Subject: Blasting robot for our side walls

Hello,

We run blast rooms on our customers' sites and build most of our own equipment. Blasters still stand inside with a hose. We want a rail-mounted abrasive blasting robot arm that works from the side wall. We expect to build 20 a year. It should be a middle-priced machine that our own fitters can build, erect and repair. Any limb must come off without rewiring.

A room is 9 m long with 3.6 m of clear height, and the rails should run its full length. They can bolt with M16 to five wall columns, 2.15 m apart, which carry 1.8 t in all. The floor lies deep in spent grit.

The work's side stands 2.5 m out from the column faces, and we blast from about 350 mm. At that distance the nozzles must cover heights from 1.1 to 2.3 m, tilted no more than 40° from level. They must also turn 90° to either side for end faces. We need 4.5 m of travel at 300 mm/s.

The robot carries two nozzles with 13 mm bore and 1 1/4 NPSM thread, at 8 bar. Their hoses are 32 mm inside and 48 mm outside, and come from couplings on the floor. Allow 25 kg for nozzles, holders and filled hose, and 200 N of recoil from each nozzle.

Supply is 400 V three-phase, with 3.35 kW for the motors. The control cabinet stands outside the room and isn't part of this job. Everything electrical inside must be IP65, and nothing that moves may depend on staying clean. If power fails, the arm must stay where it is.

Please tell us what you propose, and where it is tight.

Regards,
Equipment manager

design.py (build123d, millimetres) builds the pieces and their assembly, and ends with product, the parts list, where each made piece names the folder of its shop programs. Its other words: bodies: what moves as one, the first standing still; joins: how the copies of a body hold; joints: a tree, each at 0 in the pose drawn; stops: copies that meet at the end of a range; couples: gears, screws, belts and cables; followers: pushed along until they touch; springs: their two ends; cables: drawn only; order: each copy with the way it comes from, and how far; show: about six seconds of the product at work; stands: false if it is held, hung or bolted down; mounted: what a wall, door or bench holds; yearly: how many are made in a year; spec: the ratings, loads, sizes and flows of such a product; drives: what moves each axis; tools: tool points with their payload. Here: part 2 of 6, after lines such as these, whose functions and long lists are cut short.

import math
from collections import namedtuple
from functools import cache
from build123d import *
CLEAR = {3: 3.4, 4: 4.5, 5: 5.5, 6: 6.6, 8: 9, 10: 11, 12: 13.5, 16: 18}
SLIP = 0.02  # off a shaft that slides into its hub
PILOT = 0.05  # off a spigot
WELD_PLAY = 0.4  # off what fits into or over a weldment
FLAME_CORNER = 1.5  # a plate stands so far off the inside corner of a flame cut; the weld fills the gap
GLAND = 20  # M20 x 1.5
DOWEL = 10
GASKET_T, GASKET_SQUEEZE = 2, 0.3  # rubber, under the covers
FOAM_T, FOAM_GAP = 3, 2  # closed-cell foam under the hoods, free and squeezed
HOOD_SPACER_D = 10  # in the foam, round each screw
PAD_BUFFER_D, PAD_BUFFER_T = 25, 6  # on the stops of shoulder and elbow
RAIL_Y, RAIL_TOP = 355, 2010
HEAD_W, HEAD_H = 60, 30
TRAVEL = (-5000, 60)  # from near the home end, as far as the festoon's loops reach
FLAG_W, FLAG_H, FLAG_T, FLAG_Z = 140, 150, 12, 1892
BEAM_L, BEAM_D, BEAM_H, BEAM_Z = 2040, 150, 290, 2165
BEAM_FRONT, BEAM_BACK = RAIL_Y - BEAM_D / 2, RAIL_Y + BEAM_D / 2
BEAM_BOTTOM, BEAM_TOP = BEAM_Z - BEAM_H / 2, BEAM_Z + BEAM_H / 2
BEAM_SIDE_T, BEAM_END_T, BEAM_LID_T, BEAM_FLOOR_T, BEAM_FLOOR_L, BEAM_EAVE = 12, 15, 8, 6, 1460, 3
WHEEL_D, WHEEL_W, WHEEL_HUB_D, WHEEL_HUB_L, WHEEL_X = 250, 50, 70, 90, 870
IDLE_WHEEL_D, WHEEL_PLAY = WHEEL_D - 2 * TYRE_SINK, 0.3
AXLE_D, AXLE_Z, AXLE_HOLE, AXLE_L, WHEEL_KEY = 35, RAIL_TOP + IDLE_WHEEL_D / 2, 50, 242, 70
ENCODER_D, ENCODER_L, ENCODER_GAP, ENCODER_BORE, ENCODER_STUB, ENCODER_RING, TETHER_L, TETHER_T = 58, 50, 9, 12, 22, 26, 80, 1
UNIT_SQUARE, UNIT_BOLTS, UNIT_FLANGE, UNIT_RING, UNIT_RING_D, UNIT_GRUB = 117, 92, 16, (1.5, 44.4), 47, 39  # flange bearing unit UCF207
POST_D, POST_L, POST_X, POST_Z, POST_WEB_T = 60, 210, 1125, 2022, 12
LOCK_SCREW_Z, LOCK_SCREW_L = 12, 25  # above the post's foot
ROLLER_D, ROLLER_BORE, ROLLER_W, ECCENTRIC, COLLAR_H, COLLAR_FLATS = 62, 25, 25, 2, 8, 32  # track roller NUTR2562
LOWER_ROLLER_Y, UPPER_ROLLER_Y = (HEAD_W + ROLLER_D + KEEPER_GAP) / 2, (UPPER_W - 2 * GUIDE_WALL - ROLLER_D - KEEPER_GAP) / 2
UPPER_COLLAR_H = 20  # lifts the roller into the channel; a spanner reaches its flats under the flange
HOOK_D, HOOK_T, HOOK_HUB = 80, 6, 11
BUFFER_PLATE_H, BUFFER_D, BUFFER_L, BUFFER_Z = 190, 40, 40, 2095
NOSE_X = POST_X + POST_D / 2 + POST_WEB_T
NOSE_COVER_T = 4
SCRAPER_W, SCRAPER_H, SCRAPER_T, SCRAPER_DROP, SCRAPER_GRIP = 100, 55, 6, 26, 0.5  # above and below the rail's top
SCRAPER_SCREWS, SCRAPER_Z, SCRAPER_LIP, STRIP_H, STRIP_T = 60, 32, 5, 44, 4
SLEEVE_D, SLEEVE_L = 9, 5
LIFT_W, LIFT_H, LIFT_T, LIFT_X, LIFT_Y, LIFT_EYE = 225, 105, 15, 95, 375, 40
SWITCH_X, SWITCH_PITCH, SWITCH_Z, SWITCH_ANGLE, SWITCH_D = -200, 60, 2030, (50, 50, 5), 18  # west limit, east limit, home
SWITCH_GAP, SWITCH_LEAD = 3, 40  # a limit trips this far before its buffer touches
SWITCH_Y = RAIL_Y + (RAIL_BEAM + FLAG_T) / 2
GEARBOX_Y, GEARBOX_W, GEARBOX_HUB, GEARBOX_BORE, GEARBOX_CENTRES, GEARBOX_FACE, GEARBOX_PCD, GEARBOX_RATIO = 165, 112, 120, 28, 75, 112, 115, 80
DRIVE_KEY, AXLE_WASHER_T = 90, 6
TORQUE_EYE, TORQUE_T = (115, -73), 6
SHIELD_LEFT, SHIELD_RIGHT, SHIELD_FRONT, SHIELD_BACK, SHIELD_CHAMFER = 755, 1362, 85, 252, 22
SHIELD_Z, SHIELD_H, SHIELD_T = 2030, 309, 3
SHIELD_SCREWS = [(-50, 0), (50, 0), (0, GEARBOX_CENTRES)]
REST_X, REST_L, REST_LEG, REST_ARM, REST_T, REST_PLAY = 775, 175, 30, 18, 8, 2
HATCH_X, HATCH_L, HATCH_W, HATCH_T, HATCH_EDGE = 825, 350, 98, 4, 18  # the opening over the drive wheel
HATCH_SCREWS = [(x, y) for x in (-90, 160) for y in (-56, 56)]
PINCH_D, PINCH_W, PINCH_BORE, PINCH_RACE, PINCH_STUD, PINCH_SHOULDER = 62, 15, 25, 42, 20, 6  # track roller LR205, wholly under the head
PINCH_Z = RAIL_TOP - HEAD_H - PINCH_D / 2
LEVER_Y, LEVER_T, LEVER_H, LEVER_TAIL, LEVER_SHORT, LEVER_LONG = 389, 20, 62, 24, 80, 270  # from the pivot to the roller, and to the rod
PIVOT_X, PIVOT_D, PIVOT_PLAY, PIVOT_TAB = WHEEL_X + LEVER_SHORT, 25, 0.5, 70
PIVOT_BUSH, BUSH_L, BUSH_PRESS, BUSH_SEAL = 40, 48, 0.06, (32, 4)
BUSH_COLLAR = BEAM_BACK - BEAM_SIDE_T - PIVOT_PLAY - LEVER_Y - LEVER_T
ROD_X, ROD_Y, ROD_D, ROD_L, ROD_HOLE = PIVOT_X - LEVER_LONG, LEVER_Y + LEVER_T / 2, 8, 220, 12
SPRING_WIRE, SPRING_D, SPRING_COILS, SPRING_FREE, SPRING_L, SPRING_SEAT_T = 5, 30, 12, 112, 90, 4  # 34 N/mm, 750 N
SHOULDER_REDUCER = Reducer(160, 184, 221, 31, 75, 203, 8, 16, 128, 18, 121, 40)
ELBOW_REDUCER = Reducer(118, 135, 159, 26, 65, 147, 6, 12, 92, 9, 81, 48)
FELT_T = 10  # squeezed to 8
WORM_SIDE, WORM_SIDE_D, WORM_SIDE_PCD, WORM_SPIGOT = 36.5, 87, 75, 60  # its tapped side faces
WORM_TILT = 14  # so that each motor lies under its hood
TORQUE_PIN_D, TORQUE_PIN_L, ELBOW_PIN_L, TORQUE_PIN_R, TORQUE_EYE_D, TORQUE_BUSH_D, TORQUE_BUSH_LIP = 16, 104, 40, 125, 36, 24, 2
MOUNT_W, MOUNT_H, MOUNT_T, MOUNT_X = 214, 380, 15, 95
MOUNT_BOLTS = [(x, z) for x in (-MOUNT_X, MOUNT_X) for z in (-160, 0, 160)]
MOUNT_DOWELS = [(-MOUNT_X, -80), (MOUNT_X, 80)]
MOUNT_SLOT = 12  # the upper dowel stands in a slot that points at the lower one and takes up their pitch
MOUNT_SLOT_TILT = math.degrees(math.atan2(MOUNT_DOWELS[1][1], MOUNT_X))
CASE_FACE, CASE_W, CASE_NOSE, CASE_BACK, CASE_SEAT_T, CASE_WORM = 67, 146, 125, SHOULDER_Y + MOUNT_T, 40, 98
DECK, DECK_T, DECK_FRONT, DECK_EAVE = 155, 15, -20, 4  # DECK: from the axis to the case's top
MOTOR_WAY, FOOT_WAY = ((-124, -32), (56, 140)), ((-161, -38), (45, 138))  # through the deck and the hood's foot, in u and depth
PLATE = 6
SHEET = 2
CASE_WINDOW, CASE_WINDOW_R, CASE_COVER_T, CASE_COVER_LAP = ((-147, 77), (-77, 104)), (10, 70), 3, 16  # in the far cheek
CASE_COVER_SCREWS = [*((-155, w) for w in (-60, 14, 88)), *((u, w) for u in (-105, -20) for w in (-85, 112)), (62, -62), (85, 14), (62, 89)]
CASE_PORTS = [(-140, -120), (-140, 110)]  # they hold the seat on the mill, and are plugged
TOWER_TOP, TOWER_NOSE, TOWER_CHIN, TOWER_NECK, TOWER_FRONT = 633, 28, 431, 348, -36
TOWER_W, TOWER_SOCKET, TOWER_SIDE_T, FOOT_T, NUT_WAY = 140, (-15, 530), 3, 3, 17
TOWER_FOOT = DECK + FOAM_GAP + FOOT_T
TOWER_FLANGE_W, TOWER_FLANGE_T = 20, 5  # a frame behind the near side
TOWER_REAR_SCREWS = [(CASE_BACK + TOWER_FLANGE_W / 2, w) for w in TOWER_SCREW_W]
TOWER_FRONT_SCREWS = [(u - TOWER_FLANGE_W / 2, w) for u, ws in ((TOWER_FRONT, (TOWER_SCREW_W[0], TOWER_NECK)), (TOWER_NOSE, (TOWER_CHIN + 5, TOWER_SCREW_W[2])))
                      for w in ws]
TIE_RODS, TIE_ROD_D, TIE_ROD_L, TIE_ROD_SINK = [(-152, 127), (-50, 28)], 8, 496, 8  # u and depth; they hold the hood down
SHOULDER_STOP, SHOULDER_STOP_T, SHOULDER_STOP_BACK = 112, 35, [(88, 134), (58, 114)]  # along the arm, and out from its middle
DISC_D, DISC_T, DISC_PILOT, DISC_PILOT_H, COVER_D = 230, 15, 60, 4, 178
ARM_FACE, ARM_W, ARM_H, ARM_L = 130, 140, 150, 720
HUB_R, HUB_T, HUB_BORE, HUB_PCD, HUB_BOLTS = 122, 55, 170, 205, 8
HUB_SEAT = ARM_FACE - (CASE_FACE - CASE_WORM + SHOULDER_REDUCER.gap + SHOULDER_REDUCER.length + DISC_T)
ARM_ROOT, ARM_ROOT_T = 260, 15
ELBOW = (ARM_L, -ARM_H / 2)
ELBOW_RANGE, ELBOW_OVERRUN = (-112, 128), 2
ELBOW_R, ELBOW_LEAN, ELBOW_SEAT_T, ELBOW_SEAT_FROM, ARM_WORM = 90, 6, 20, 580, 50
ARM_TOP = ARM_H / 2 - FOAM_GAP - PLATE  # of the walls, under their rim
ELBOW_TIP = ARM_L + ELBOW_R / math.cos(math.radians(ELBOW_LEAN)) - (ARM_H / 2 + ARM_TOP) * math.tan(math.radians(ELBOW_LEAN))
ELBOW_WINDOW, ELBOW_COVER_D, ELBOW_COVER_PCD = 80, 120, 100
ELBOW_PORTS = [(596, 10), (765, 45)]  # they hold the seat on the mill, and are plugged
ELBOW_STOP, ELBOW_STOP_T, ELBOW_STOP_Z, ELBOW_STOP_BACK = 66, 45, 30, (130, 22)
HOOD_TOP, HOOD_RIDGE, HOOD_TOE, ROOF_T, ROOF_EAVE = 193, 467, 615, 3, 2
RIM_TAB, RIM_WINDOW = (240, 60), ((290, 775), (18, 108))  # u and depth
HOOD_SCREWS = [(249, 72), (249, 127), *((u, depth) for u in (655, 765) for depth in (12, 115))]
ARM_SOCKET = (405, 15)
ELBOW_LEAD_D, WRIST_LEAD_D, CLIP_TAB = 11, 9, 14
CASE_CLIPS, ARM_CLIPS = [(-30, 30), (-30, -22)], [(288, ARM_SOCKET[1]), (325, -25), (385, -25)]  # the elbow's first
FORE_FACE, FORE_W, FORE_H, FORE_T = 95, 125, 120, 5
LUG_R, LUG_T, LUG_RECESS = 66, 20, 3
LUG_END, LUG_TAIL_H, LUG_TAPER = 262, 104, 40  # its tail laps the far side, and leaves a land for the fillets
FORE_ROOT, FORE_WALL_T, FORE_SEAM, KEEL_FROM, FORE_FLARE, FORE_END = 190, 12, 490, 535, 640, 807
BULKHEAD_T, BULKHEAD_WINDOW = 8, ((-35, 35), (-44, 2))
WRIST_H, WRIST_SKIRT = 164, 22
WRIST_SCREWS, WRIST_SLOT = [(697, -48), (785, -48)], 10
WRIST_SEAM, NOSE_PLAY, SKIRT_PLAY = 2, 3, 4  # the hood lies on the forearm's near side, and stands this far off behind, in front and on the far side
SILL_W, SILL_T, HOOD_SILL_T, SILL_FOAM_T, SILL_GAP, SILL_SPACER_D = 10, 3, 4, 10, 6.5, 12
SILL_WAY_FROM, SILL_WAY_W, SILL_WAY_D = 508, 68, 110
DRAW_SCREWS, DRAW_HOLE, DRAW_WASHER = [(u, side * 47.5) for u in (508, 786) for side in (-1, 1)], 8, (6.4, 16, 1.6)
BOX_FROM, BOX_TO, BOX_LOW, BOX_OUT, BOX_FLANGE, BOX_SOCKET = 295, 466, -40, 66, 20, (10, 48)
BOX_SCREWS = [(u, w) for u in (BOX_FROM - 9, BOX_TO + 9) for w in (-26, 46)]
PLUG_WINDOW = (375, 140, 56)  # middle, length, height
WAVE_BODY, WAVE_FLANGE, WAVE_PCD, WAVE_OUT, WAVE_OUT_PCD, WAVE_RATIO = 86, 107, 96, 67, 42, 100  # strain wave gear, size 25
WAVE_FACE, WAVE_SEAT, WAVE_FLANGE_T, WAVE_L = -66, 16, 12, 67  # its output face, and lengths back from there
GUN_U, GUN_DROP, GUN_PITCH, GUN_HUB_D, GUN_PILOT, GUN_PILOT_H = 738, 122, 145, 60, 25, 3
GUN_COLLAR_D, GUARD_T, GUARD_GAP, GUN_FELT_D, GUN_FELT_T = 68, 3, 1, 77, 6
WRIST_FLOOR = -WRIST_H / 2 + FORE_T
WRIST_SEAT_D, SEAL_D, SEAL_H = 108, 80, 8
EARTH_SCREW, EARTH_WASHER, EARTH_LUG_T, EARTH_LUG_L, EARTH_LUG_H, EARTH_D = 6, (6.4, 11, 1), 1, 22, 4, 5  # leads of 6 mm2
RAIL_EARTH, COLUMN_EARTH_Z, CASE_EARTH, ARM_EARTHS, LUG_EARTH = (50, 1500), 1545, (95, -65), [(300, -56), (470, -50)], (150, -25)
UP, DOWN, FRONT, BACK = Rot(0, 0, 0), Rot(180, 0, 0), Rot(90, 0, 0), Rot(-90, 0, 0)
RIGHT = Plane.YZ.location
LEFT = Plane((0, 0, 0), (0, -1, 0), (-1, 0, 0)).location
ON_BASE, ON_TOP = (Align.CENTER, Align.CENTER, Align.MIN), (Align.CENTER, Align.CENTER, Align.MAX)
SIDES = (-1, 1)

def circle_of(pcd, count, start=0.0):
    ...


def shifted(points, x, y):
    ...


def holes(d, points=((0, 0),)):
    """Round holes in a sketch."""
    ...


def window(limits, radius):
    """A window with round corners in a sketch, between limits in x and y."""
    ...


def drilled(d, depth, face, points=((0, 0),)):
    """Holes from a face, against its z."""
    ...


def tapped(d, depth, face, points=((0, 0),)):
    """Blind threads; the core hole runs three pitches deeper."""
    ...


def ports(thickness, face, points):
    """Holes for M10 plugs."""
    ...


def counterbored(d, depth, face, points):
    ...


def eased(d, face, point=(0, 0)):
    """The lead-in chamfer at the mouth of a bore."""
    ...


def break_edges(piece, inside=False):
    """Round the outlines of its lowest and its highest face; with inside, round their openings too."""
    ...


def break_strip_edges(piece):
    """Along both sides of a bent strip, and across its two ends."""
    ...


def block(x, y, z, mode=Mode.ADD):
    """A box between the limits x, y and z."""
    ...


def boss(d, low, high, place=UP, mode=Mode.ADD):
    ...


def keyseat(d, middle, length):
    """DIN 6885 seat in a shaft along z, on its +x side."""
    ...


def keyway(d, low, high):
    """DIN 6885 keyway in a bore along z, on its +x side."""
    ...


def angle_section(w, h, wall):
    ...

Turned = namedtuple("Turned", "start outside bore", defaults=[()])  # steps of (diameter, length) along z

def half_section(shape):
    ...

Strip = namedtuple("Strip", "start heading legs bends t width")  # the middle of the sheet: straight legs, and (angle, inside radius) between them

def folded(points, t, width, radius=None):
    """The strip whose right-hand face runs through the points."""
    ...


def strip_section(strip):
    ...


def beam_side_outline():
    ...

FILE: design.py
def make_beam_back():
    """A tab under it carries the pivot of the pinch lever."""
    pivot = (PIVOT_X, PINCH_Z - BEAM_Z)
    with BuildPart() as plate:
        with BuildSketch():
            add(beam_side_outline())
            with Locations(pivot):
                Circle(PIVOT_TAB / 2)
                Rectangle(PIVOT_TAB, BEAM_BOTTOM - PINCH_Z, align=(Align.CENTER, Align.MIN))
            holes(PIVOT_D + WELD_PLAY, [pivot])
        extrude(amount=BEAM_SIDE_T)
        break_edges(plate)
    return plate.part


def make_beam_lid():
    """The drive wheel lifts out through its opening, with the robot on its rails."""
    with BuildPart() as lid:
        with BuildSketch():
            RectangleRounded(BEAM_L + 2 * BEAM_EAVE, BEAM_D + 2 * BEAM_EAVE, 3)
            with Locations((HATCH_X, 0)):
                RectangleRounded(HATCH_L, HATCH_W, 8, mode=Mode.SUBTRACT)
            holes(SPRING_D + 2, [(ROD_X, ROD_Y - RAIL_Y)])
            holes(6, shifted(HATCH_SCREWS, HATCH_X, 0))
        extrude(amount=BEAM_LID_T)
        break_edges(lid)
    return lid.part


def make_wheel_hatch():
    with BuildPart() as hatch:
        with BuildSketch():
            RectangleRounded(HATCH_L + 2 * HATCH_EDGE, HATCH_W + 2 * HATCH_EDGE, 8)
            holes(CLEAR[6], HATCH_SCREWS)
        extrude(amount=HATCH_T)
        break_edges(hatch)
    return hatch.part


def make_beam_floor():
    with BuildPart() as floor:
        with BuildSketch():
            Rectangle(BEAM_FLOOR_L, BEAM_D - 2 * BEAM_SIDE_T)
            holes(ROD_HOLE, [(ROD_X, ROD_Y - RAIL_Y)])
        extrude(amount=BEAM_FLOOR_T)
    return floor.part


def make_beam_end():
    with BuildPart() as end:
        with BuildSketch():
            Rectangle(BEAM_D, BEAM_H)
        extrude(amount=BEAM_END_T)
    return end.part


ROLLER_POST = Turned(0, [(POST_D, POST_L)])
LOCK_SCREW_SEAT = Pos(POST_D / 2, 0, LOCK_SCREW_Z) * RIGHT


def make_roller_post():
    """A lock screw from the side keeps the roller's bolt from turning."""
    with BuildPart() as post:
        revolve(half_section(ROLLER_POST), Axis.Z)
        tapped(12, 24, DOWN)
        drilled(8, POST_D / 2, LOCK_SCREW_SEAT)
    return post.part


POST_WEB_L = POST_X - POST_D / 2 - BEAM_L / 2


def make_post_web():
    with BuildPart() as web:
        with BuildSketch():
            Rectangle(POST_WEB_L, BUFFER_PLATE_H)
        extrude(amount=POST_WEB_T)
    return web.part


POST_MIDDLE = POST_Z + POST_L / 2
SCRAPER_HOLES = [(side * SCRAPER_SCREWS / 2, SCRAPER_Z) for side in SIDES]


def astride_outline(height, beside, above):
    """Astride the rail's head, this far off its flanks and its top; the origin is on the top."""
    with BuildSketch() as outline:
        with Locations((0, above - SCRAPER_DROP)):
            Rectangle(SCRAPER_W, height - above + SCRAPER_DROP, align=(Align.CENTER, Align.MIN))
        with Locations((0, above)):
            Rectangle(HEAD_W + 2 * beside, HEAD_H, align=(Align.CENTER, Align.MAX), mode=Mode.SUBTRACT)
    return outline.sketch


def make_buffer_plate():
    with BuildPart() as plate:
        with BuildSketch():
            add(astride_outline(SCRAPER_H, SCRAPER_LIP, SCRAPER_LIP))
            with Locations((0, POST_MIDDLE - RAIL_TOP)):
                Rectangle(2 * LOWER_ROLLER_Y, BUFFER_PLATE_H)
            holes(8, [(0, BUFFER_Z - RAIL_TOP)])
            holes(6, SCRAPER_HOLES)
        extrude(amount=POST_WEB_T)
    return plate.part


NOSE_COVER_L = NOSE_X - POST_WEB_T / 2 - BEAM_L / 2


def make_nose_cover():
    """Roofs the rail between the beam's end and the scraper, so that no grit falls on the wiped head."""
    with BuildPart() as cover:
        with BuildSketch():
            Rectangle(NOSE_COVER_L, 2 * LOWER_ROLLER_Y, align=(Align.MIN, Align.CENTER))
            holes(POST_D + WELD_PLAY, [(POST_X - BEAM_L / 2, side * LOWER_ROLLER_Y) for side in SIDES])
        extrude(amount=NOSE_COVER_T)
    return cover.part


def make_scraper():
    """Wipes the head's top and both its flanks, ahead of the guide rollers."""
    with BuildPart() as scraper:
        with BuildSketch():
            add(astride_outline(SCRAPER_H, -SCRAPER_GRIP, 0))
            with Locations(*SCRAPER_HOLES):
                SlotOverall(SLEEVE_D + 5, SLEEVE_D, rotation=90, mode=Mode.SUBTRACT)  # it is set down as it wears
        extrude(amount=SCRAPER_T)
    return scraper.part


def make_scraper_strip():
    with BuildPart() as strip:
        with BuildSketch() as outline:
            add(astride_outline(STRIP_H, SCRAPER_LIP, SCRAPER_LIP))
            fillet(outline.vertices(), 2)
            holes(CLEAR[6], SCRAPER_HOLES)
        extrude(amount=STRIP_T)
    return strip.part


def make_lifting_plate():
    with BuildPart() as plate:
        with BuildSketch():
            Rectangle(LIFT_W, LIFT_H)
            holes(LIFT_EYE)
        extrude(amount=LIFT_T)
    return plate.part


SWITCH_OFFSETS = (-SWITCH_PITCH, 0, SWITCH_PITCH)
SWITCH_BRACKET_L = 2 * SWITCH_PITCH + 50
FLAG_X = [SWITCH_X + limit + end + side * (FLAG_W / 2 - SWITCH_LEAD) for limit, end, side in zip(SWITCH_OFFSETS, TRAVEL, SIDES)]


def make_switch_bracket():
    with BuildPart() as bracket:
        extrude(angle_section(*SWITCH_ANGLE), SWITCH_BRACKET_L)
        drilled(SWITCH_D + 0.5, SWITCH_ANGLE[2], Pos(SWITCH_Y - BEAM_BACK, 0, SWITCH_BRACKET_L / 2) * FRONT, [(0, x) for x in SWITCH_OFFSETS])
    return bracket.part


# ================================================================ wheels, rollers and travel drive
WHEEL_SHOULDER = (WHEEL_HUB_L - WHEEL_W) / 2
WHEEL = Turned(-WHEEL_HUB_L / 2, [(WHEEL_HUB_D, WHEEL_SHOULDER), (IDLE_WHEEL_D, WHEEL_W), (WHEEL_HUB_D, WHEEL_SHOULDER)], [(AXLE_D, WHEEL_HUB_L)])


def make_wheel():
    """The idle wheel: hard and undriven, it rolls without slip and measures the travel."""
    with BuildPart() as wheel:
        revolve(half_section(WHEEL), Axis.Z)
        keyway(AXLE_D, -WHEEL_HUB_L / 2, WHEEL_HUB_L / 2)
    return wheel.part


IDLE_AXLE = Turned(-AXLE_L / 2, [(AXLE_D - SLIP, AXLE_L), (ENCODER_BORE - SLIP, ENCODER_STUB)])
AXLE_SHOULDER = RAIL_Y - GEARBOX_Y - GEARBOX_HUB / 2
DRIVE_AXLE = Turned(-AXLE_L / 2, [(AXLE_D - SLIP, AXLE_L / 2 + AXLE_SHOULDER), (GEARBOX_BORE - SLIP, GEARBOX_HUB - 2)])


def make_idle_axle():
    with BuildPart() as axle:
        revolve(half_section(IDLE_AXLE), Axis.Z)
        keyseat(AXLE_D, 0, WHEEL_KEY)
    return axle.part


def make_drive_axle():
    with BuildPart() as axle:
        revolve(half_section(DRIVE_AXLE), Axis.Z)
        keyseat(AXLE_D, 0, WHEEL_KEY)
        keyseat(GEARBOX_BORE, RAIL_Y - GEARBOX_Y, DRIVE_KEY)
        tapped(10, 22, Pos(0, 0, AXLE_SHOULDER + GEARBOX_HUB - 2))
    return axle.part


WHEEL_SPACER_L = BEAM_D / 2 + UNIT_RING[0] - WHEEL_HUB_L / 2 - WHEEL_PLAY
WHEEL_SPACER = Turned(0, [(45, WHEEL_SPACER_L)], [(AXLE_D + 0.5, WHEEL_SPACER_L)])


def make_wheel_spacer():
    with BuildPart() as spacer:
        revolve(half_section(WHEEL_SPACER), Axis.Z)
    return spacer.part


ENCODER_POST = Turned(0, [(20, (AXLE_L - BEAM_D) / 2 + ENCODER_GAP)])


def make_encoder_post():
    with BuildPart() as post:
        revolve(half_section(ENCODER_POST), Axis.Z)
        tapped(6, 14, DOWN)
    return post.part


ECCENTRIC_BUSH, UPPER_ECCENTRIC_BUSH = (Turned(0, [(38, collar), (ROLLER_BORE - SLIP, ROLLER_W - 0.5)]) for collar in (COLLAR_H, UPPER_COLLAR_H))


def eccentric_bush(shape):
    """A spanner on its flats sets the frame plumb, or a keeper's gap; the bolt through it clamps it there."""
    with BuildPart() as bush:
        revolve(half_section(shape), Axis.Z)
        for side in SIDES:
            block((-20, 20), sorted((side * COLLAR_FLATS / 2, side * 20)), (0, shape.outside[0][1]), Mode.SUBTRACT)
        drilled(12.5, shape.outside[0][1] + ROLLER_W, DOWN, [(-ECCENTRIC, 0)])
    return bush.part


def make_eccentric_bush():
    return eccentric_bush(ECCENTRIC_BUSH)


def make_upper_eccentric_bush():
    return eccentric_bush(UPPER_ECCENTRIC_BUSH)


HOOK_DISC = Turned(0, [(36, HOOK_HUB), (HOOK_D, HOOK_T)], [(12.5, HOOK_HUB + HOOK_T)])


def make_hook_disc():
    """Reaches under the rail's head, so that the carriage can't climb off."""
    with BuildPart() as disc:
        revolve(half_section(HOOK_DISC), Axis.Z)
    return disc.part


TORQUE_BOLTS = circle_of(GEARBOX_PCD, 4, 45)


def make_torque_arm():
    with BuildPart() as arm:
        with BuildSketch():
            Circle(GEARBOX_PCD / 2 + 12.5)
            with Locations(Rot(0, 0, math.degrees(math.atan2(*TORQUE_EYE[::-1])))):
                SlotCenterPoint((math.hypot(*TORQUE_EYE) / 2, 0), (0, 0), 44)
            holes(60)
            holes(CLEAR[8], TORQUE_BOLTS)
            holes(CLEAR[12], [TORQUE_EYE])
        extrude(amount=TORQUE_T)
    return arm.part


TORQUE_POST = Turned(0, [(30, BEAM_FRONT - GEARBOX_Y - GEARBOX_W / 2 - TORQUE_T)])


def make_torque_post():
    with BuildPart() as post:
        revolve(half_section(TORQUE_POST), Axis.Z)
        tapped(12, 22, DOWN)
    return post.part


SHIELD_OUTLINE = shifted([(SHIELD_LEFT, SHIELD_BACK), (SHIELD_LEFT, SHIELD_FRONT), (SHIELD_RIGHT - SHIELD_CHAMFER, SHIELD_FRONT),
                          (SHIELD_RIGHT, SHIELD_FRONT + SHIELD_CHAMFER), (SHIELD_RIGHT, SHIELD_BACK)], -WHEEL_X, -SHIELD_FRONT)
SHIELD = folded(SHIELD_OUTLINE, SHIELD_T, SHIELD_H)


def make_shield():
    with BuildPart() as shield:
        extrude(strip_section(SHIELD), SHIELD.width)
        drilled(CLEAR[8], SHIELD_T, Pos(0, 0, AXLE_Z - SHIELD_Z) * FRONT, SHIELD_SCREWS)
        break_strip_edges(shield)
    return shield.part


def make_shield_lid():
    with BuildPart() as lid:
        with BuildSketch() as outline:
            Polygon(*SHIELD_OUTLINE, align=None)
            fillet(outline.vertices(), 2 * SHIELD_T)
        extrude(amount=SHIELD_T)
        break_edges(lid)
    return lid.part


SHIELD_BOSS_L = GEARBOX_Y - GEARBOX_W / 2 - SHIELD_FRONT - SHIELD_T
SHIELD_BOSS = Turned(0, [(20, SHIELD_BOSS_L)], [(CLEAR[8], SHIELD_BOSS_L)])


def make_shield_boss():
    with BuildPart() as spacer:
        revolve(half_section(SHIELD_BOSS), Axis.Z)
    return spacer.part


REST_Z = POST_Z + POST_L
REST_H = SHIELD_Z + SHIELD_H - REST_PLAY - REST_Z


def make_shield_rest():
    """Reaches under the shield's lid: unscrewed, the shield lies on two of these and draws off like a drawer."""
    back, under_eave = BEAM_EAVE + 2, BEAM_TOP - REST_Z - 6
    with BuildPart() as rest:
        with BuildSketch() as outline:
            Polygon((0, 0), (REST_LEG, 0), (REST_LEG, REST_H - REST_ARM), (REST_L, REST_H - REST_ARM), (REST_L, REST_H), (back, REST_H),
                    (back, under_eave), (0, under_eave), align=None)
            fillet(outline.vertices().sort_by_distance((REST_LEG, REST_H - REST_ARM))[0], 15)
            fillet(outline.vertices().group_by(Axis.X)[-1], 6)
        extrude(amount=REST_T)
    return rest.part


def make_pinch_lever():
    """The origin is on its pivot; the rod is screwed into its tail."""
    half, tail, end = LEVER_H / 2, LEVER_TAIL / 2, -LEVER_LONG - 15
    edge = [(half, half), (-LEVER_SHORT - half, half), (end + 35, tail), (end, tail)]
    with BuildPart() as lever:
        with BuildSketch() as outline:
            Polygon(*edge, *((x, -y) for x, y in edge[::-1]), align=None)
            fillet(outline.vertices().group_by(Axis.X)[-1], 20)
            holes(PIVOT_BUSH)
            holes(PINCH_STUD, [(-LEVER_SHORT, 0)])
        extrude(amount=LEVER_T)
        eased(PIVOT_BUSH, DOWN)
        drilled(ROD_D, LEVER_TAIL, Pos(-LEVER_LONG, tail, LEVER_Y + LEVER_T - ROD_Y) * BACK)
        break_edges(lever)
    return lever.part


LEVER_BUSH = Turned(-BUSH_COLLAR, [(PIVOT_BUSH + 6, BUSH_COLLAR), (PIVOT_BUSH + BUSH_PRESS, LEVER_T), (PIVOT_BUSH - 1, BUSH_L - BUSH_COLLAR - LEVER_T)],
                    [BUSH_SEAL, (PIVOT_D + 0.08, BUSH_L - 2 * BUSH_SEAL[1]), BUSH_SEAL])


def make_lever_bush():
    """Packed with grease between two seals."""
    with BuildPart() as bush:
        revolve(half_section(LEVER_BUSH), Axis.Z)
    return bush.part


PINCH_ROLLER_STUD = Turned(0.5 - LEVER_T, [(PINCH_STUD - SLIP, LEVER_T - 0.5), (32, PINCH_SHOULDER), (PINCH_BORE - SLIP, PINCH_W - 0.5)])


def make_pinch_roller_stud():
    """An end washer at each end draws the lever and the roller's inner ring against its collar."""
    with BuildPart() as stud:
        revolve(half_section(PINCH_ROLLER_STUD), Axis.Z)
        for end in (Pos(0, 0, PINCH_ROLLER_STUD.start) * DOWN, Pos(0, 0, PINCH_SHOULDER + PINCH_W - 0.5)):
            tapped(8, 17, end)
    return stud.part


LEVER_PIVOT = Turned(0, [(PIVOT_D, BUSH_L + 2 * PIVOT_PLAY + BEAM_SIDE_T + 8)])


def make_lever_pivot():
    with BuildPart() as pin:
        revolve(half_section(LEVER_PIVOT), Axis.Z)
        tapped(8, 18, DOWN)
    return pin.part


SPRING_SEAT = Turned(0, [(SPRING_D, SPRING_SEAT_T), (SPRING_D - 2 * SPRING_WIRE - 1, 6)], [(ROD_HOLE - 1, SPRING_SEAT_T + 6)])


def make_spring_seat():
    with BuildPart() as seat:
        revolve(half_section(SPRING_SEAT), Axis.Z)
    return seat.part


def make_pinch_spring():
    with BuildPart() as spring:
        boss(SPRING_D, 0, SPRING_L)
        boss(SPRING_D - 2 * SPRING_WIRE, 0, SPRING_L, mode=Mode.SUBTRACT)
    return spring.part


# ================================================================ shoulder
def reducer_bolts(reducer):
    return circle_of(reducer.pcd, reducer.count, 180 / reducer.count)


def output_bolts(reducer):
    return circle_of(reducer.out_pcd, reducer.out_count)


def case_outline():
    notch = DECK_FRONT + FLAME_CORNER
    with BuildSketch() as outline:
        Polygon((CASE_BACK, -DECK), (CASE_NOSE, -DECK), (CASE_NOSE, DECK), (notch, DECK), (notch, DECK - DECK_T), (CASE_BACK, DECK - DECK_T), align=None)
        fillet(outline.vertices().group_by(Axis.X)[-1], CASE_NOSE)
    return outline.sketch


SHOULDER_SINK = SHOULDER_REDUCER.seat + CASE_WORM - SHOULDER_REDUCER.gap - SHOULDER_REDUCER.length
SEAT_ROOM = 3  # round a reducer's flange


def make_shoulder_seat():
    with BuildPart() as seat:
        extrude(case_outline(), CASE_SEAT_T)
        drilled(SHOULDER_REDUCER.flange + SEAT_ROOM, SHOULDER_SINK, DOWN)
        drilled(SHOULDER_REDUCER.body, CASE_SEAT_T, DOWN)
        eased(SHOULDER_REDUCER.body, Pos(0, 0, SHOULDER_SINK) * DOWN)
        drilled(SHOULDER_REDUCER.screw, CASE_SEAT_T, DOWN, reducer_bolts(SHOULDER_REDUCER))
        counterbored(8, CASE_SEAT_T, DOWN, [(-TORQUE_PIN_R, 0)])
        ports(CASE_SEAT_T, DOWN, [(u, -w) for u, w in CASE_PORTS])
        break_edges(seat)
    return seat.part


TORQUE_PIN, ELBOW_PIN = (Turned(0, [(TORQUE_PIN_D, length)]) for length in (TORQUE_PIN_L, ELBOW_PIN_L))


def torque_pin(shape):
    """A screw from outside draws it onto the seat, in line with the torque arm's bush."""
    with BuildPart() as pin:
        revolve(half_section(shape), Axis.Z)
        tapped(8, 18, DOWN)
    return pin.part


def make_torque_pin():
    return torque_pin(TORQUE_PIN)


def make_elbow_torque_pin():
    return torque_pin(ELBOW_PIN)


WORM_SIDE_BOLTS = circle_of(WORM_SIDE_PCD, 4, 45)
WORM_ARM_BOLTS = circle_of(WORM_SIDE_PCD, 4, 45 - WORM_TILT)


def make_worm_torque_arm():
    """Screwed to a side face of the worm gearbox: the far one at the shoulder, the reducer's at the elbow."""
    with BuildPart() as arm:
        with BuildSketch():
            Circle(WORM_SIDE_D / 2 + 3)
            SlotCenterPoint((0, TORQUE_PIN_R / 2), (0, 0), TORQUE_EYE_D)
            holes(WORM_SPIGOT + WELD_PLAY)
            holes(CLEAR[6], WORM_ARM_BOLTS)
            holes(TORQUE_BUSH_D, [(0, TORQUE_PIN_R)])
        extrude(amount=TORQUE_T)
    return arm.part


def case_window(lap=0):
    """The gearbox's way in, or what laps over it."""
    (back, front), (low, high) = CASE_WINDOW
    with BuildSketch() as outline:
        with Locations((back - lap, low - lap)):
            Rectangle(front - back + 2 * lap, high - low + 2 * lap, align=Align.MIN)
        for end, radius in zip((0, -1), CASE_WINDOW_R):
            fillet(outline.vertices().group_by(Axis.X)[end], radius + lap)
    return outline.sketch


def make_shoulder_cheek():
    with BuildPart() as cheek:
        with BuildSketch():
            add(case_outline())
            add(case_window(), mode=Mode.SUBTRACT)
            holes(6, CASE_COVER_SCREWS)
            holes(EARTH_SCREW, [CASE_EARTH])
        extrude(amount=PLATE)
        break_edges(cheek)
    return cheek.part


CASE_CLIP_SCREWS = shifted(CASE_CLIPS, 0, -CLIP_TAB)


def make_shoulder_cover():
    with BuildPart() as cover:
        with BuildSketch():
            add(case_window(CASE_COVER_LAP))
            holes(5, CASE_CLIP_SCREWS)
            holes(CLEAR[6], CASE_COVER_SCREWS)
        extrude(amount=CASE_COVER_T)
    return cover.part


def make_shoulder_cover_gasket():
    with BuildPart() as gasket:
        with BuildSketch():
            add(case_window(CASE_COVER_LAP))
            add(case_window(), mode=Mode.SUBTRACT)
            holes(CLEAR[6], CASE_COVER_SCREWS)
        extrude(amount=GASKET_T)
    return gasket.part


SHOULDER_WRAP = folded([(CASE_BACK, -DECK), (CASE_NOSE, -DECK), (CASE_NOSE, DECK), (DECK_FRONT, DECK)], PLATE, CASE_W - CASE_SEAT_T - PLATE, CASE_NOSE - PLATE)


def make_shoulder_wrap():
    with BuildPart() as wrap:
        extrude(strip_section(SHOULDER_WRAP), SHOULDER_WRAP.width)
    return wrap.part


def deck_outline(way):
    """In u and depth, with the motor's way through it."""
    with BuildSketch() as outline:
        with Locations((CASE_BACK, 0)):
            Rectangle(DECK_FRONT - CASE_BACK, CASE_W + DECK_EAVE, align=Align.MIN)
        window(way, 8)
    return outline.sketch


def make_shoulder_deck():
    """The tie rods are run home in its blind threads."""
    with BuildPart() as deck:
        extrude(deck_outline(MOTOR_WAY), DECK_T)
        tapped(TIE_ROD_D, TIE_ROD_SINK, DOWN, [(u, -depth) for u, depth in TIE_RODS])
    return deck.part


def stop_face(along, offset, thickness):
    """The seat of a stop's buffer, which faces -y."""
    return Pos(along, offset, thickness / 2) * FRONT


STOP_LAND = PAD_BUFFER_D / 2 + 1.5
SHOULDER_STOP_FACE = stop_face(SHOULDER_STOP, ARM_H / 2 + PAD_BUFFER_T, SHOULDER_STOP_T)


def make_shoulder_stop():
    """Drawn about the shoulder's axis, with the arm along x; the hub's neck meets its buffer before any hood is touched."""
    with BuildPart() as stop:
        with BuildSketch():
            Polygon(*((SHOULDER_STOP + side * STOP_LAND, ARM_H / 2 + PAD_BUFFER_T) for side in SIDES), *SHOULDER_STOP_BACK, align=None)
        extrude(amount=SHOULDER_STOP_T)
        tapped(6, 9, SHOULDER_STOP_FACE)
    return stop.part


def make_mount_plate():
    with BuildPart() as plate:
        with BuildSketch():
            RectangleRounded(MOUNT_W, MOUNT_H, 3)
            holes(CLEAR[12], MOUNT_BOLTS)
            holes(DOWEL, MOUNT_DOWELS[:1])
            with Locations(MOUNT_DOWELS[1]):
                SlotOverall(MOUNT_SLOT, DOWEL, rotation=MOUNT_SLOT_TILT, mode=Mode.SUBTRACT)
        extrude(amount=MOUNT_T)
        break_edges(plate)
    return plate.part


TOWER_FACE = [(TOWER_FRONT, TOWER_FOOT), (TOWER_FRONT, TOWER_NECK), (TOWER_NOSE, TOWER_CHIN), (TOWER_NOSE, TOWER_TOP - SHEET)]
TOWER_SHEETS = FOAM_GAP + TOWER_FLANGE_T  # the depth at which front and back begin
TOWER_FRONT_SHEET = folded(TOWER_FACE, SHEET, TOWER_W - TOWER_SHEETS)
TOWER_BACK_SHEET = folded([(TOWER_NOSE, TOWER_TOP), (CASE_BACK, TOWER_TOP), (CASE_BACK, TOWER_FOOT)], SHEET, TOWER_W - TOWER_SHEETS)


def tower_outline():
    with BuildSketch() as outline:
        Polygon((CASE_BACK, TOWER_FOOT), *TOWER_FACE[:3], (TOWER_NOSE, TOWER_TOP), (CASE_BACK, TOWER_TOP), align=None)
    return outline.sketch


TOWER_SCREWS = TOWER_REAR_SCREWS + TOWER_FRONT_SCREWS


def make_shoulder_hood_near_side():
    """It unscrews: hand and socket spanner then reach the motor's plug and the nut of the panel socket."""
    with BuildPart() as side:
        extrude(tower_outline(), TOWER_SIDE_T)
        drilled(CLEAR[5], TOWER_SIDE_T, Pos(0, 0, TOWER_SIDE_T), TOWER_SCREWS)
        break_edges(side)
    return side.part


def tower_frame(hole):
    with BuildSketch() as outline:
        add(tower_outline())
        offset(amount=-TOWER_FLANGE_W, kind=Kind.INTERSECTION, mode=Mode.SUBTRACT)
        holes(hole, TOWER_SCREWS)
    return outline.sketch


def make_shoulder_hood_flange():
    with BuildPart() as flange:
        extrude(tower_frame(5), TOWER_FLANGE_T)
        break_edges(flange)
    return flange.part


def make_shoulder_side_gasket():
    with BuildPart() as gasket:
        extrude(tower_frame(HOOD_SPACER_D), FOAM_T)
    return gasket.part


def make_shoulder_hood_far_side():
    with BuildPart() as side:
        extrude(tower_outline(), SHEET)
        drilled(GLAND + 0.5, SHEET, Pos(0, 0, SHEET), [TOWER_SOCKET])
        break_edges(side)
    return side.part


def make_shoulder_hood_front():
    with BuildPart() as front:
        extrude(strip_section(TOWER_FRONT_SHEET), TOWER_FRONT_SHEET.width)
    return front.part


def make_shoulder_hood_back():
    with BuildPart() as back:
        extrude(strip_section(TOWER_BACK_SHEET), TOWER_BACK_SHEET.width)
        drilled(CLEAR[TIE_ROD_D], SHEET, Pos(0, TOWER_TOP, -TOWER_SHEETS) * BACK, [(u, -depth) for u, depth in TIE_RODS])
        break_strip_edges(back)
    return back.part


def foot_outline():
    """Its way is long enough for the hood to come straight down over the leaning motor."""
    with BuildSketch() as outline:
        add(deck_outline(FOOT_WAY))
        holes(NUT_WAY, TIE_RODS[1:])
    return outline.sketch


def make_shoulder_hood_foot():
    with BuildPart() as foot:
        extrude(foot_outline(), FOOT_T)
    return foot.part


def make_shoulder_hood_gasket():
    with BuildPart() as gasket:
        extrude(foot_outline(), FOAM_T)
    return gasket.part


OUTPUT_DISC = Turned(-DISC_PILOT_H, [(DISC_PILOT - PILOT, DISC_PILOT_H), (DISC_D - WELD_PLAY, DISC_T)])
HUB_SCREWS = circle_of(HUB_PCD, HUB_BOLTS)


def make_output_disc():
    with BuildPart() as disc:
        revolve(half_section(OUTPUT_DISC), Axis.Z)
        counterbored(8, DISC_T, Pos(0, 0, DISC_T), output_bolts(SHOULDER_REDUCER))
        drilled(10, DISC_T, Pos(0, 0, DISC_T), HUB_SCREWS)
    return disc.part


def make_hub_cover():
    with BuildPart() as cover:
        Cylinder(COVER_D / 2, SHEET, align=ON_BASE)
    return cover.part


def make_shoulder_dust_ring():
    with BuildPart() as ring:
        with BuildSketch():
            Circle(HUB_R)
            holes(SHOULDER_REDUCER.flange + 2 * SEAT_ROOM)
        extrude(amount=FELT_T)
    return ring.part

# ================================================================ upper arm
HUB_RING = Turned(0, [(2 * HUB_R, HUB_T)], [(HUB_BORE, HUB_SEAT - SHEET - WELD_PLAY), (COVER_D + 2, SHEET + WELD_PLAY), (DISC_D, HUB_T - HUB_SEAT)])


def make_hub_ring():
    with BuildPart() as hub:
        revolve(half_section(HUB_RING), Axis.Z)
        counterbored(10, HUB_SEAT, DOWN, HUB_SCREWS)
    return hub.part


def make_hub_neck():
    with BuildPart() as neck:
        with BuildSketch():
            Rectangle(ARM_ROOT, ARM_H, align=(Align.MIN, Align.CENTER))
            holes(2 * HUB_R)
        extrude(amount=HUB_T)
    return neck.part


def elbow_outline(start):
    """The arm's side from start on, with the round case of the elbow under its end."""
    lean, half = math.radians(ELBOW_LEAN), ARM_H / 2
    tangent = (ARM_L + ELBOW_R * math.cos(lean), -half + ELBOW_R * math.sin(lean))
    with BuildSketch() as outline:
        with BuildLine():
            Polyline(tangent, (ELBOW_TIP, ARM_TOP), (start, ARM_TOP), (start, -half), (ARM_L - ELBOW_R, -half))
            ThreePointArc((ARM_L - ELBOW_R, -half), (ARM_L, -half - ELBOW_R), tangent)
        make_face()
    return outline.sketch


ELBOW_COVER_BOLTS = circle_of(ELBOW_COVER_PCD, 6, 30)
CLIP_SCREWS = shifted(ARM_CLIPS, 0, -CLIP_TAB)


def make_arm_near_cheek():
    """Its window gives a driver the way to the bolt of the gearbox."""
    with BuildPart() as cheek:
        extrude(elbow_outline(ARM_ROOT), PLATE, dir=(0, 0, 1))
        drilled(ELBOW_WINDOW, PLATE, Pos(*ELBOW, PLATE))
        drilled(8, PLATE, Pos(*ELBOW, PLATE), ELBOW_COVER_BOLTS)
        break_edges(cheek)
    return cheek.part


def make_elbow_cover():
    with BuildPart() as cover:
        with BuildSketch():
            Circle(ELBOW_COVER_D / 2)
            holes(CLEAR[8], ELBOW_COVER_BOLTS)
        extrude(amount=SHEET)
    return cover.part


def make_elbow_cover_gasket():
    with BuildPart() as gasket:
        with BuildSketch():
            Circle(ELBOW_COVER_D / 2 - 1)
            holes(ELBOW_WINDOW)
            holes(CLEAR[8], ELBOW_COVER_BOLTS)
        extrude(amount=GASKET_T)
    return gasket.part


def make_arm_far_cheek():
    with BuildPart() as cheek:
        block((ARM_ROOT, ELBOW_SEAT_FROM), (-ARM_H / 2, ARM_TOP), (0, PLATE))
        drilled(5, PLATE, Pos(0, 0, PLATE), CLIP_SCREWS)
        drilled(GLAND, PLATE, Pos(0, 0, PLATE), [ARM_SOCKET])
        drilled(EARTH_SCREW, PLATE, Pos(0, 0, PLATE), ARM_EARTHS)
        break_edges(cheek)
    return cheek.part


ELBOW_SINK = ARM_W - (ARM_WORM + ELBOW_REDUCER.gap + ELBOW_REDUCER.length - ELBOW_REDUCER.seat)


def make_elbow_seat():
    face = Pos(*ELBOW, ELBOW_SEAT_T)
    with BuildPart() as seat:
        extrude(elbow_outline(ELBOW_SEAT_FROM), ELBOW_SEAT_T, dir=(0, 0, 1))
        drilled(ELBOW_REDUCER.flange + SEAT_ROOM, ELBOW_SINK, face)
        drilled(ELBOW_REDUCER.body, ELBOW_SEAT_T, face)
        eased(ELBOW_REDUCER.body, face * Pos(0, 0, -ELBOW_SINK))
        drilled(ELBOW_REDUCER.screw, ELBOW_SEAT_T, face, reducer_bolts(ELBOW_REDUCER))
        counterbored(8, ELBOW_SEAT_T, face, [(0, TORQUE_PIN_R)])
        ports(ELBOW_SEAT_T, Pos(0, 0, ELBOW_SEAT_T), ELBOW_PORTS)
    return seat.part


ELBOW_STOP_HALF = 180 - (ELBOW_RANGE[1] - ELBOW_RANGE[0]) / 2 - ELBOW_OVERRUN  # half the angle that the forearm leaves free
ELBOW_STOP_FACES = [Rot(0, 0, side * ELBOW_STOP_HALF) * Pos(0, 0, ELBOW_STOP_Z) * turned * stop_face(ELBOW_STOP, FORE_H / 2 + PAD_BUFFER_T, 0)
                    for side, turned in zip(SIDES, (UP, DOWN))]


def make_elbow_stop():
    """Drawn about the elbow's axis; the forearm's lug meets one of its two buffers at each end of its swing."""
    edge = [*(tuple((ELBOW_STOP_FACES[0] * Pos(side * STOP_LAND, 0)).position)[:2] for side in SIDES), (ELBOW_STOP_BACK[0], -ELBOW_STOP_BACK[1])]
    with BuildPart() as stop:
        with BuildSketch():
            Polygon(*edge, *((x, -y) for x, y in edge[::-1]), align=None)
        extrude(amount=ELBOW_STOP_T)
        for face in ELBOW_STOP_FACES:
            tapped(6, 9, face)
    return stop.part


ELBOW_WALL = (ARM_H / 2 + ARM_TOP - ELBOW_R * math.sin(math.radians(ELBOW_LEAN))) / math.cos(math.radians(ELBOW_LEAN))
ELBOW_WRAP = Strip((ARM_L - ELBOW_R + PLATE / 2, -ARM_H / 2), -90, [0, ELBOW_WALL], [(180 + ELBOW_LEAN, ELBOW_R - PLATE)], PLATE, ARM_W - PLATE - ELBOW_SEAT_T)


def make_elbow_wrap():
    with BuildPart() as wrap:
        extrude(strip_section(ELBOW_WRAP), ELBOW_WRAP.width)
    return wrap.part


def make_arm_floor():
    step, end = ELBOW_SEAT_FROM, ARM_L - ELBOW_R + PLATE
    with BuildPart() as floor:
        with BuildSketch():
            Polygon((ARM_ROOT + ARM_ROOT_T, PLATE), (end, PLATE), (end, ARM_W - ELBOW_SEAT_T), (step, ARM_W - ELBOW_SEAT_T),
                    (step, ARM_W - PLATE), (ARM_ROOT + ARM_ROOT_T, ARM_W - PLATE), align=None)
        extrude(amount=PLATE)
    return floor.part


def make_arm_root_plate():
    with BuildPart() as plate:
        with BuildSketch():
            Rectangle(ARM_H / 2 + ARM_TOP, ARM_W - 2 * PLATE, align=(Align.MIN, Align.CENTER))
        extrude(amount=ARM_ROOT_T)
    return plate.part


def rim_outline(eave=0):
    """The arm's top in u and depth, with a tab behind the hood for two screws."""
    (tab, beside), tip = RIM_TAB, ELBOW_TIP + 2 * eave
    with BuildSketch() as outline:
        Polygon((ARM_ROOT, -eave), (tip, -eave), (tip, ARM_W + eave), (tab, ARM_W + eave), (tab, beside), (ARM_ROOT, beside), align=None)
        fillet(outline.vertices().group_by(Axis.X)[0], 5)
    return outline.sketch


def make_arm_rim():
    """Motor and gearbox are lowered through its window as one."""
    with BuildPart() as rim:
        with BuildSketch():
            add(rim_outline())
            window(RIM_WINDOW, 5)
            holes(5, HOOD_SCREWS)
        extrude(amount=PLATE)
        break_edges(rim)
    return rim.part


def make_arm_hood_gasket():
    with BuildPart() as gasket:
        with BuildSketch():
            add(rim_outline())
            window(RIM_WINDOW, 5)
            holes(HOOD_SPACER_D, HOOD_SCREWS)
        extrude(amount=FOAM_T)
    return gasket.part


def make_elbow_roof():
    """Roofs the elbow, and runs on as the foot of the hood."""
    (back, _), depths = RIM_WINDOW
    with BuildPart() as roof:
        with BuildSketch():
            add(rim_outline(ROOF_EAVE))
            window(((back, ELBOW_SEAT_FROM), depths), 5)
            holes(CLEAR[5], HOOD_SCREWS)
        extrude(amount=ROOF_T)
        break_edges(roof)
    return roof.part


ROOF_TOP = ARM_H / 2 + ROOF_T
HOOD_LINE = [(HOOD_TOE, ROOF_TOP + SHEET), (HOOD_RIDGE, HOOD_TOP), (ARM_ROOT, HOOD_TOP), (ARM_ROOT, ROOF_TOP)]
ARM_HOOD_TOP = folded(HOOD_LINE, SHEET, ARM_W - 2 * SHEET)


def make_arm_hood_side():
    with BuildPart() as side:
        with BuildSketch():
            Polygon(*HOOD_LINE, (HOOD_TOE, ROOF_TOP), align=None)
        extrude(amount=SHEET)
        break_edges(side)
    return side.part


def make_arm_hood_top():
    with BuildPart() as top:
        extrude(strip_section(ARM_HOOD_TOP), ARM_HOOD_TOP.width)
        break_strip_edges(top)
    return top.part


# ================================================================ forearm
def make_elbow_lug():
    """Its tail lies on the forearm's far side, between the root plate and a bulkhead, with 5 mm fillets all round."""
    edge = [(0, FORE_H / 2), (FORE_ROOT - LUG_TAPER, FORE_H / 2), (FORE_ROOT, LUG_TAIL_H / 2), (LUG_END, LUG_TAIL_H / 2)]
    with BuildPart() as lug:
        with BuildSketch() as outline:
            Circle(LUG_R)
            Polygon(*((u, -w) for u, w in edge), *edge[::-1], align=None)
            fillet(outline.vertices().group_by(Axis.X)[-1], 15)
        extrude(amount=LUG_T)
        drilled(ELBOW_REDUCER.output, LUG_RECESS, DOWN)
        eased(ELBOW_REDUCER.output, DOWN)
        drilled(CLEAR[8], LUG_T, Pos(0, 0, LUG_T), output_bolts(ELBOW_REDUCER))
        drilled(EARTH_SCREW, LUG_T, Pos(0, 0, LUG_T), [LUG_EARTH])
        break_edges(lug)
    return lug.part


def make_elbow_dust_ring():
    with BuildPart() as ring:
        with BuildSketch():
            Circle(LUG_R + 1)
            holes(ELBOW_REDUCER.output + 1)
        extrude(amount=FELT_T)
    return ring.part


KEEL = [(KEEL_FROM, -FORE_H / 2), (FORE_FLARE, -WRIST_H / 2), (FORE_END - SHEET - NOSE_PLAY, -WRIST_H / 2)]
FOREARM_FLOOR = folded([(FORE_ROOT + FORE_WALL_T, -FORE_H / 2), *KEEL], FORE_T, FORE_W - 2 * FORE_T, 6)
NOSE_U = KEEL[-1][0]
DRAW_W = [-FORE_H / 2 if u < KEEL_FROM else -WRIST_H / 2 for u, _ in DRAW_SCREWS]  # the floor's underside at each draw screw
WAVE_BOLTS, WAVE_OUT_BOLTS, WRIST_SEAT_SCREWS = circle_of(WAVE_PCD, 8, 22.5), circle_of(WAVE_OUT_PCD, 4, 45), circle_of(WAVE_PCD, 8, 45)


def forearm_side_outline():
    with BuildSketch() as outline:
        Polygon((FORE_ROOT, -FORE_H / 2), *KEEL, (NOSE_U, SILL_W), (FORE_SEAM, SILL_W), (FORE_SEAM, FORE_H / 2), (FORE_ROOT, FORE_H / 2), align=None)
    return outline.sketch


def make_forearm_near_side():
    with BuildPart() as side:
        extrude(forearm_side_outline(), FORE_T)
        drilled(5, FORE_T, Pos(0, 0, FORE_T), WRIST_SCREWS)
        break_edges(side)
    return side.part


def make_forearm_far_side():
    with BuildPart() as side:
        extrude(forearm_side_outline(), FORE_T)
        with BuildSketch():
            with Locations((PLUG_WINDOW[0], 0)):
                RectangleRounded(*PLUG_WINDOW[1:], 12)
            with Locations(*BOX_SCREWS):
                Circle(5 / 2)
        extrude(amount=FORE_T, mode=Mode.SUBTRACT)
        break_edges(side)
    return side.part


def make_forearm_floor():
    under = Pos(GUN_U, -WRIST_H / 2, FOREARM_FLOOR.width / 2) * FRONT
    with BuildPart() as floor:
        extrude(strip_section(FOREARM_FLOOR), FOREARM_FLOOR.width)
        drilled(GUN_FELT_D + 1, FORE_T, under)
        drilled(CLEAR[5], FORE_T, under, WRIST_SEAT_SCREWS)
        for (u, across), w in zip(DRAW_SCREWS, DRAW_W):
            drilled(DRAW_HOLE, FORE_T, Pos(u, w, FOREARM_FLOOR.width / 2 + across) * FRONT)
        break_strip_edges(floor)
    return floor.part


def make_forearm_roof():
    with BuildPart() as roof:
        block((FORE_ROOT + FORE_WALL_T, FORE_SEAM), (FORE_T, FORE_W - FORE_T), (0, FORE_T))
    return roof.part


def make_forearm_root_plate():
    with BuildPart() as plate:
        with BuildSketch():
            Rectangle(FORE_H, FORE_W - 2 * FORE_T)
        extrude(amount=FORE_WALL_T)
    return plate.part


def make_forearm_bulkhead():
    """One stands under the end of the lug, one behind the hood; the window passes the wrist motor's lead with its plug, below the sill."""
    with BuildPart() as bulkhead:
        with BuildSketch():
            Rectangle(FORE_W - 2 * FORE_T, FORE_H - 2 * FORE_T)
            window(BULKHEAD_WINDOW, 12)
        extrude(amount=BULKHEAD_T)
    return bulkhead.part


def make_forearm_nose():
    with BuildPart() as nose:
        with BuildSketch():
            Rectangle(SILL_W - WRIST_FLOOR, FORE_W - 2 * FORE_T, align=(Align.MIN, Align.CENTER))
        extrude(amount=FORE_T)
    return nose.part


def sill_outline(start, end, width, hole):
    """From the forearm's near side across; the wrist drive is lowered through its way."""
    with BuildSketch() as outline:
        with Locations((start, FORE_W / 2)):
            Rectangle(end - start, width, align=(Align.MIN, Align.MAX))
        window(((SILL_WAY_FROM, GUN_U), (-SILL_WAY_W / 2, SILL_WAY_W / 2)), 12)
        holes(SILL_WAY_D, [(GUN_U, 0)])
        holes(hole, DRAW_SCREWS)
    return outline.sketch


def make_wrist_sill():
    with BuildPart() as sill:
        extrude(sill_outline(FORE_SEAM, NOSE_U, FORE_W, DRAW_HOLE), SILL_T)
    return sill.part


def make_wrist_hood_sill():
    with BuildPart() as sill:
        extrude(sill_outline(FORE_SEAM + WRIST_SEAM + SHEET, FORE_END - SHEET, FORE_W + SKIRT_PLAY, 6), HOOD_SILL_T)
    return sill.part


def make_wrist_hood_gasket():
    with BuildPart() as gasket:
        extrude(sill_outline(FORE_SEAM, NOSE_U, FORE_W, SILL_SPACER_D), SILL_FOAM_T)
    return gasket.part


PLUG_BOX_LINE = [(BOX_TO + BOX_FLANGE + SHEET, SHEET), (BOX_TO, SHEET), (BOX_TO, BOX_OUT), (BOX_FROM, BOX_OUT), (BOX_FROM, SHEET), (BOX_FROM - BOX_FLANGE - SHEET, SHEET)]
PLUG_BOX = folded(PLUG_BOX_LINE, SHEET, FORE_H / 2 - BOX_LOW - 2 * SHEET)
PLUG_BOX_TOP = FORE_H / 2 - SHEET


def make_plug_box():
    with BuildPart() as box:
        extrude(strip_section(PLUG_BOX), PLUG_BOX.width)
        drilled(CLEAR[5], SHEET, FRONT, [(u, PLUG_BOX_TOP - w) for u, w in BOX_SCREWS])
        drilled(GLAND + 0.5, SHEET, Pos(BOX_FROM, BOX_SOCKET[1], PLUG_BOX_TOP - BOX_SOCKET[0]) * LEFT)
    return box.part


def make_plug_box_end():
    with BuildPart() as end:
        block((BOX_FROM, BOX_TO), (0, BOX_OUT), (0, SHEET))
    return end.part


def make_plug_box_gasket():
    with BuildPart() as gasket:
        with BuildSketch():
            with Locations(((BOX_FROM + BOX_TO) / 2, (BOX_LOW + FORE_H / 2) / 2)):
                RectangleRounded(BOX_TO - BOX_FROM + 2 * (BOX_FLANGE + SHEET), FORE_H / 2 - BOX_LOW, 2)
                RectangleRounded(BOX_TO - BOX_FROM - 16, FORE_H / 2 - BOX_LOW - 16, 6, mode=Mode.SUBTRACT)
            holes(CLEAR[5], BOX_SCREWS)
        extrude(amount=GASKET_T)
    return gasket.part


WRIST_BACK = FORE_SEAM + WRIST_SEAM
WRIST_LINE = [(FORE_END, -WRIST_H / 2), (FORE_END, WRIST_H / 2), (FORE_FLARE, WRIST_H / 2), (WRIST_BACK, FORE_H / 2), (WRIST_BACK, SILL_W + SILL_T + SILL_GAP)]
WRIST_HOOD_TOP = folded(WRIST_LINE, SHEET, FORE_W + SKIRT_PLAY)


def make_wrist_hood_top():
    with BuildPart() as top:
        extrude(strip_section(WRIST_HOOD_TOP), WRIST_HOOD_TOP.width)
        break_strip_edges(top)
    return top.part


def wrist_hood_outline():
    with BuildSketch() as outline:
        Polygon(*shifted([(WRIST_BACK, -FORE_H / 2), *KEEL[:2], WRIST_LINE[0]], 0, WRIST_SKIRT), *WRIST_LINE[1:4], align=None)
    return outline.sketch


def make_wrist_hood_near_side():
    """Two screws in slots hold its skirt to the forearm, once the hood is drawn down."""
    with BuildPart() as side:
        with BuildSketch():
            add(wrist_hood_outline())
            with Locations(*WRIST_SCREWS):
                SlotOverall(WRIST_SLOT, CLEAR[5], rotation=90, mode=Mode.SUBTRACT)
        extrude(amount=SHEET)
        break_edges(side)
    return side.part


def make_wrist_hood_far_side():
    with BuildPart() as side:
        extrude(wrist_hood_outline(), SHEET)
        break_edges(side)
    return side.part


# ================================================================ wrist and guns
WRIST_SEAT_H = WAVE_FACE + WAVE_SEAT - WRIST_FLOOR
WRIST_SEAT = Turned(0, [(WRIST_SEAT_D, WRIST_SEAT_H)], [(SEAL_D, SEAL_H), (SEAL_D - 6, 2), (WAVE_BODY, WRIST_SEAT_H - SEAL_H - 2)])


def make_wrist_seat():
    """Centres the strain wave gear and the hub's seal in one piece, so that nothing has to line up with the welded forearm."""
    with BuildPart() as seat:
        revolve(half_section(WRIST_SEAT), Axis.Z)
        tapped(5, 10, Pos(0, 0, WRIST_SEAT_H), WAVE_BOLTS)
        tapped(5, 10, DOWN, WRIST_SEAT_SCREWS)
    return seat.part
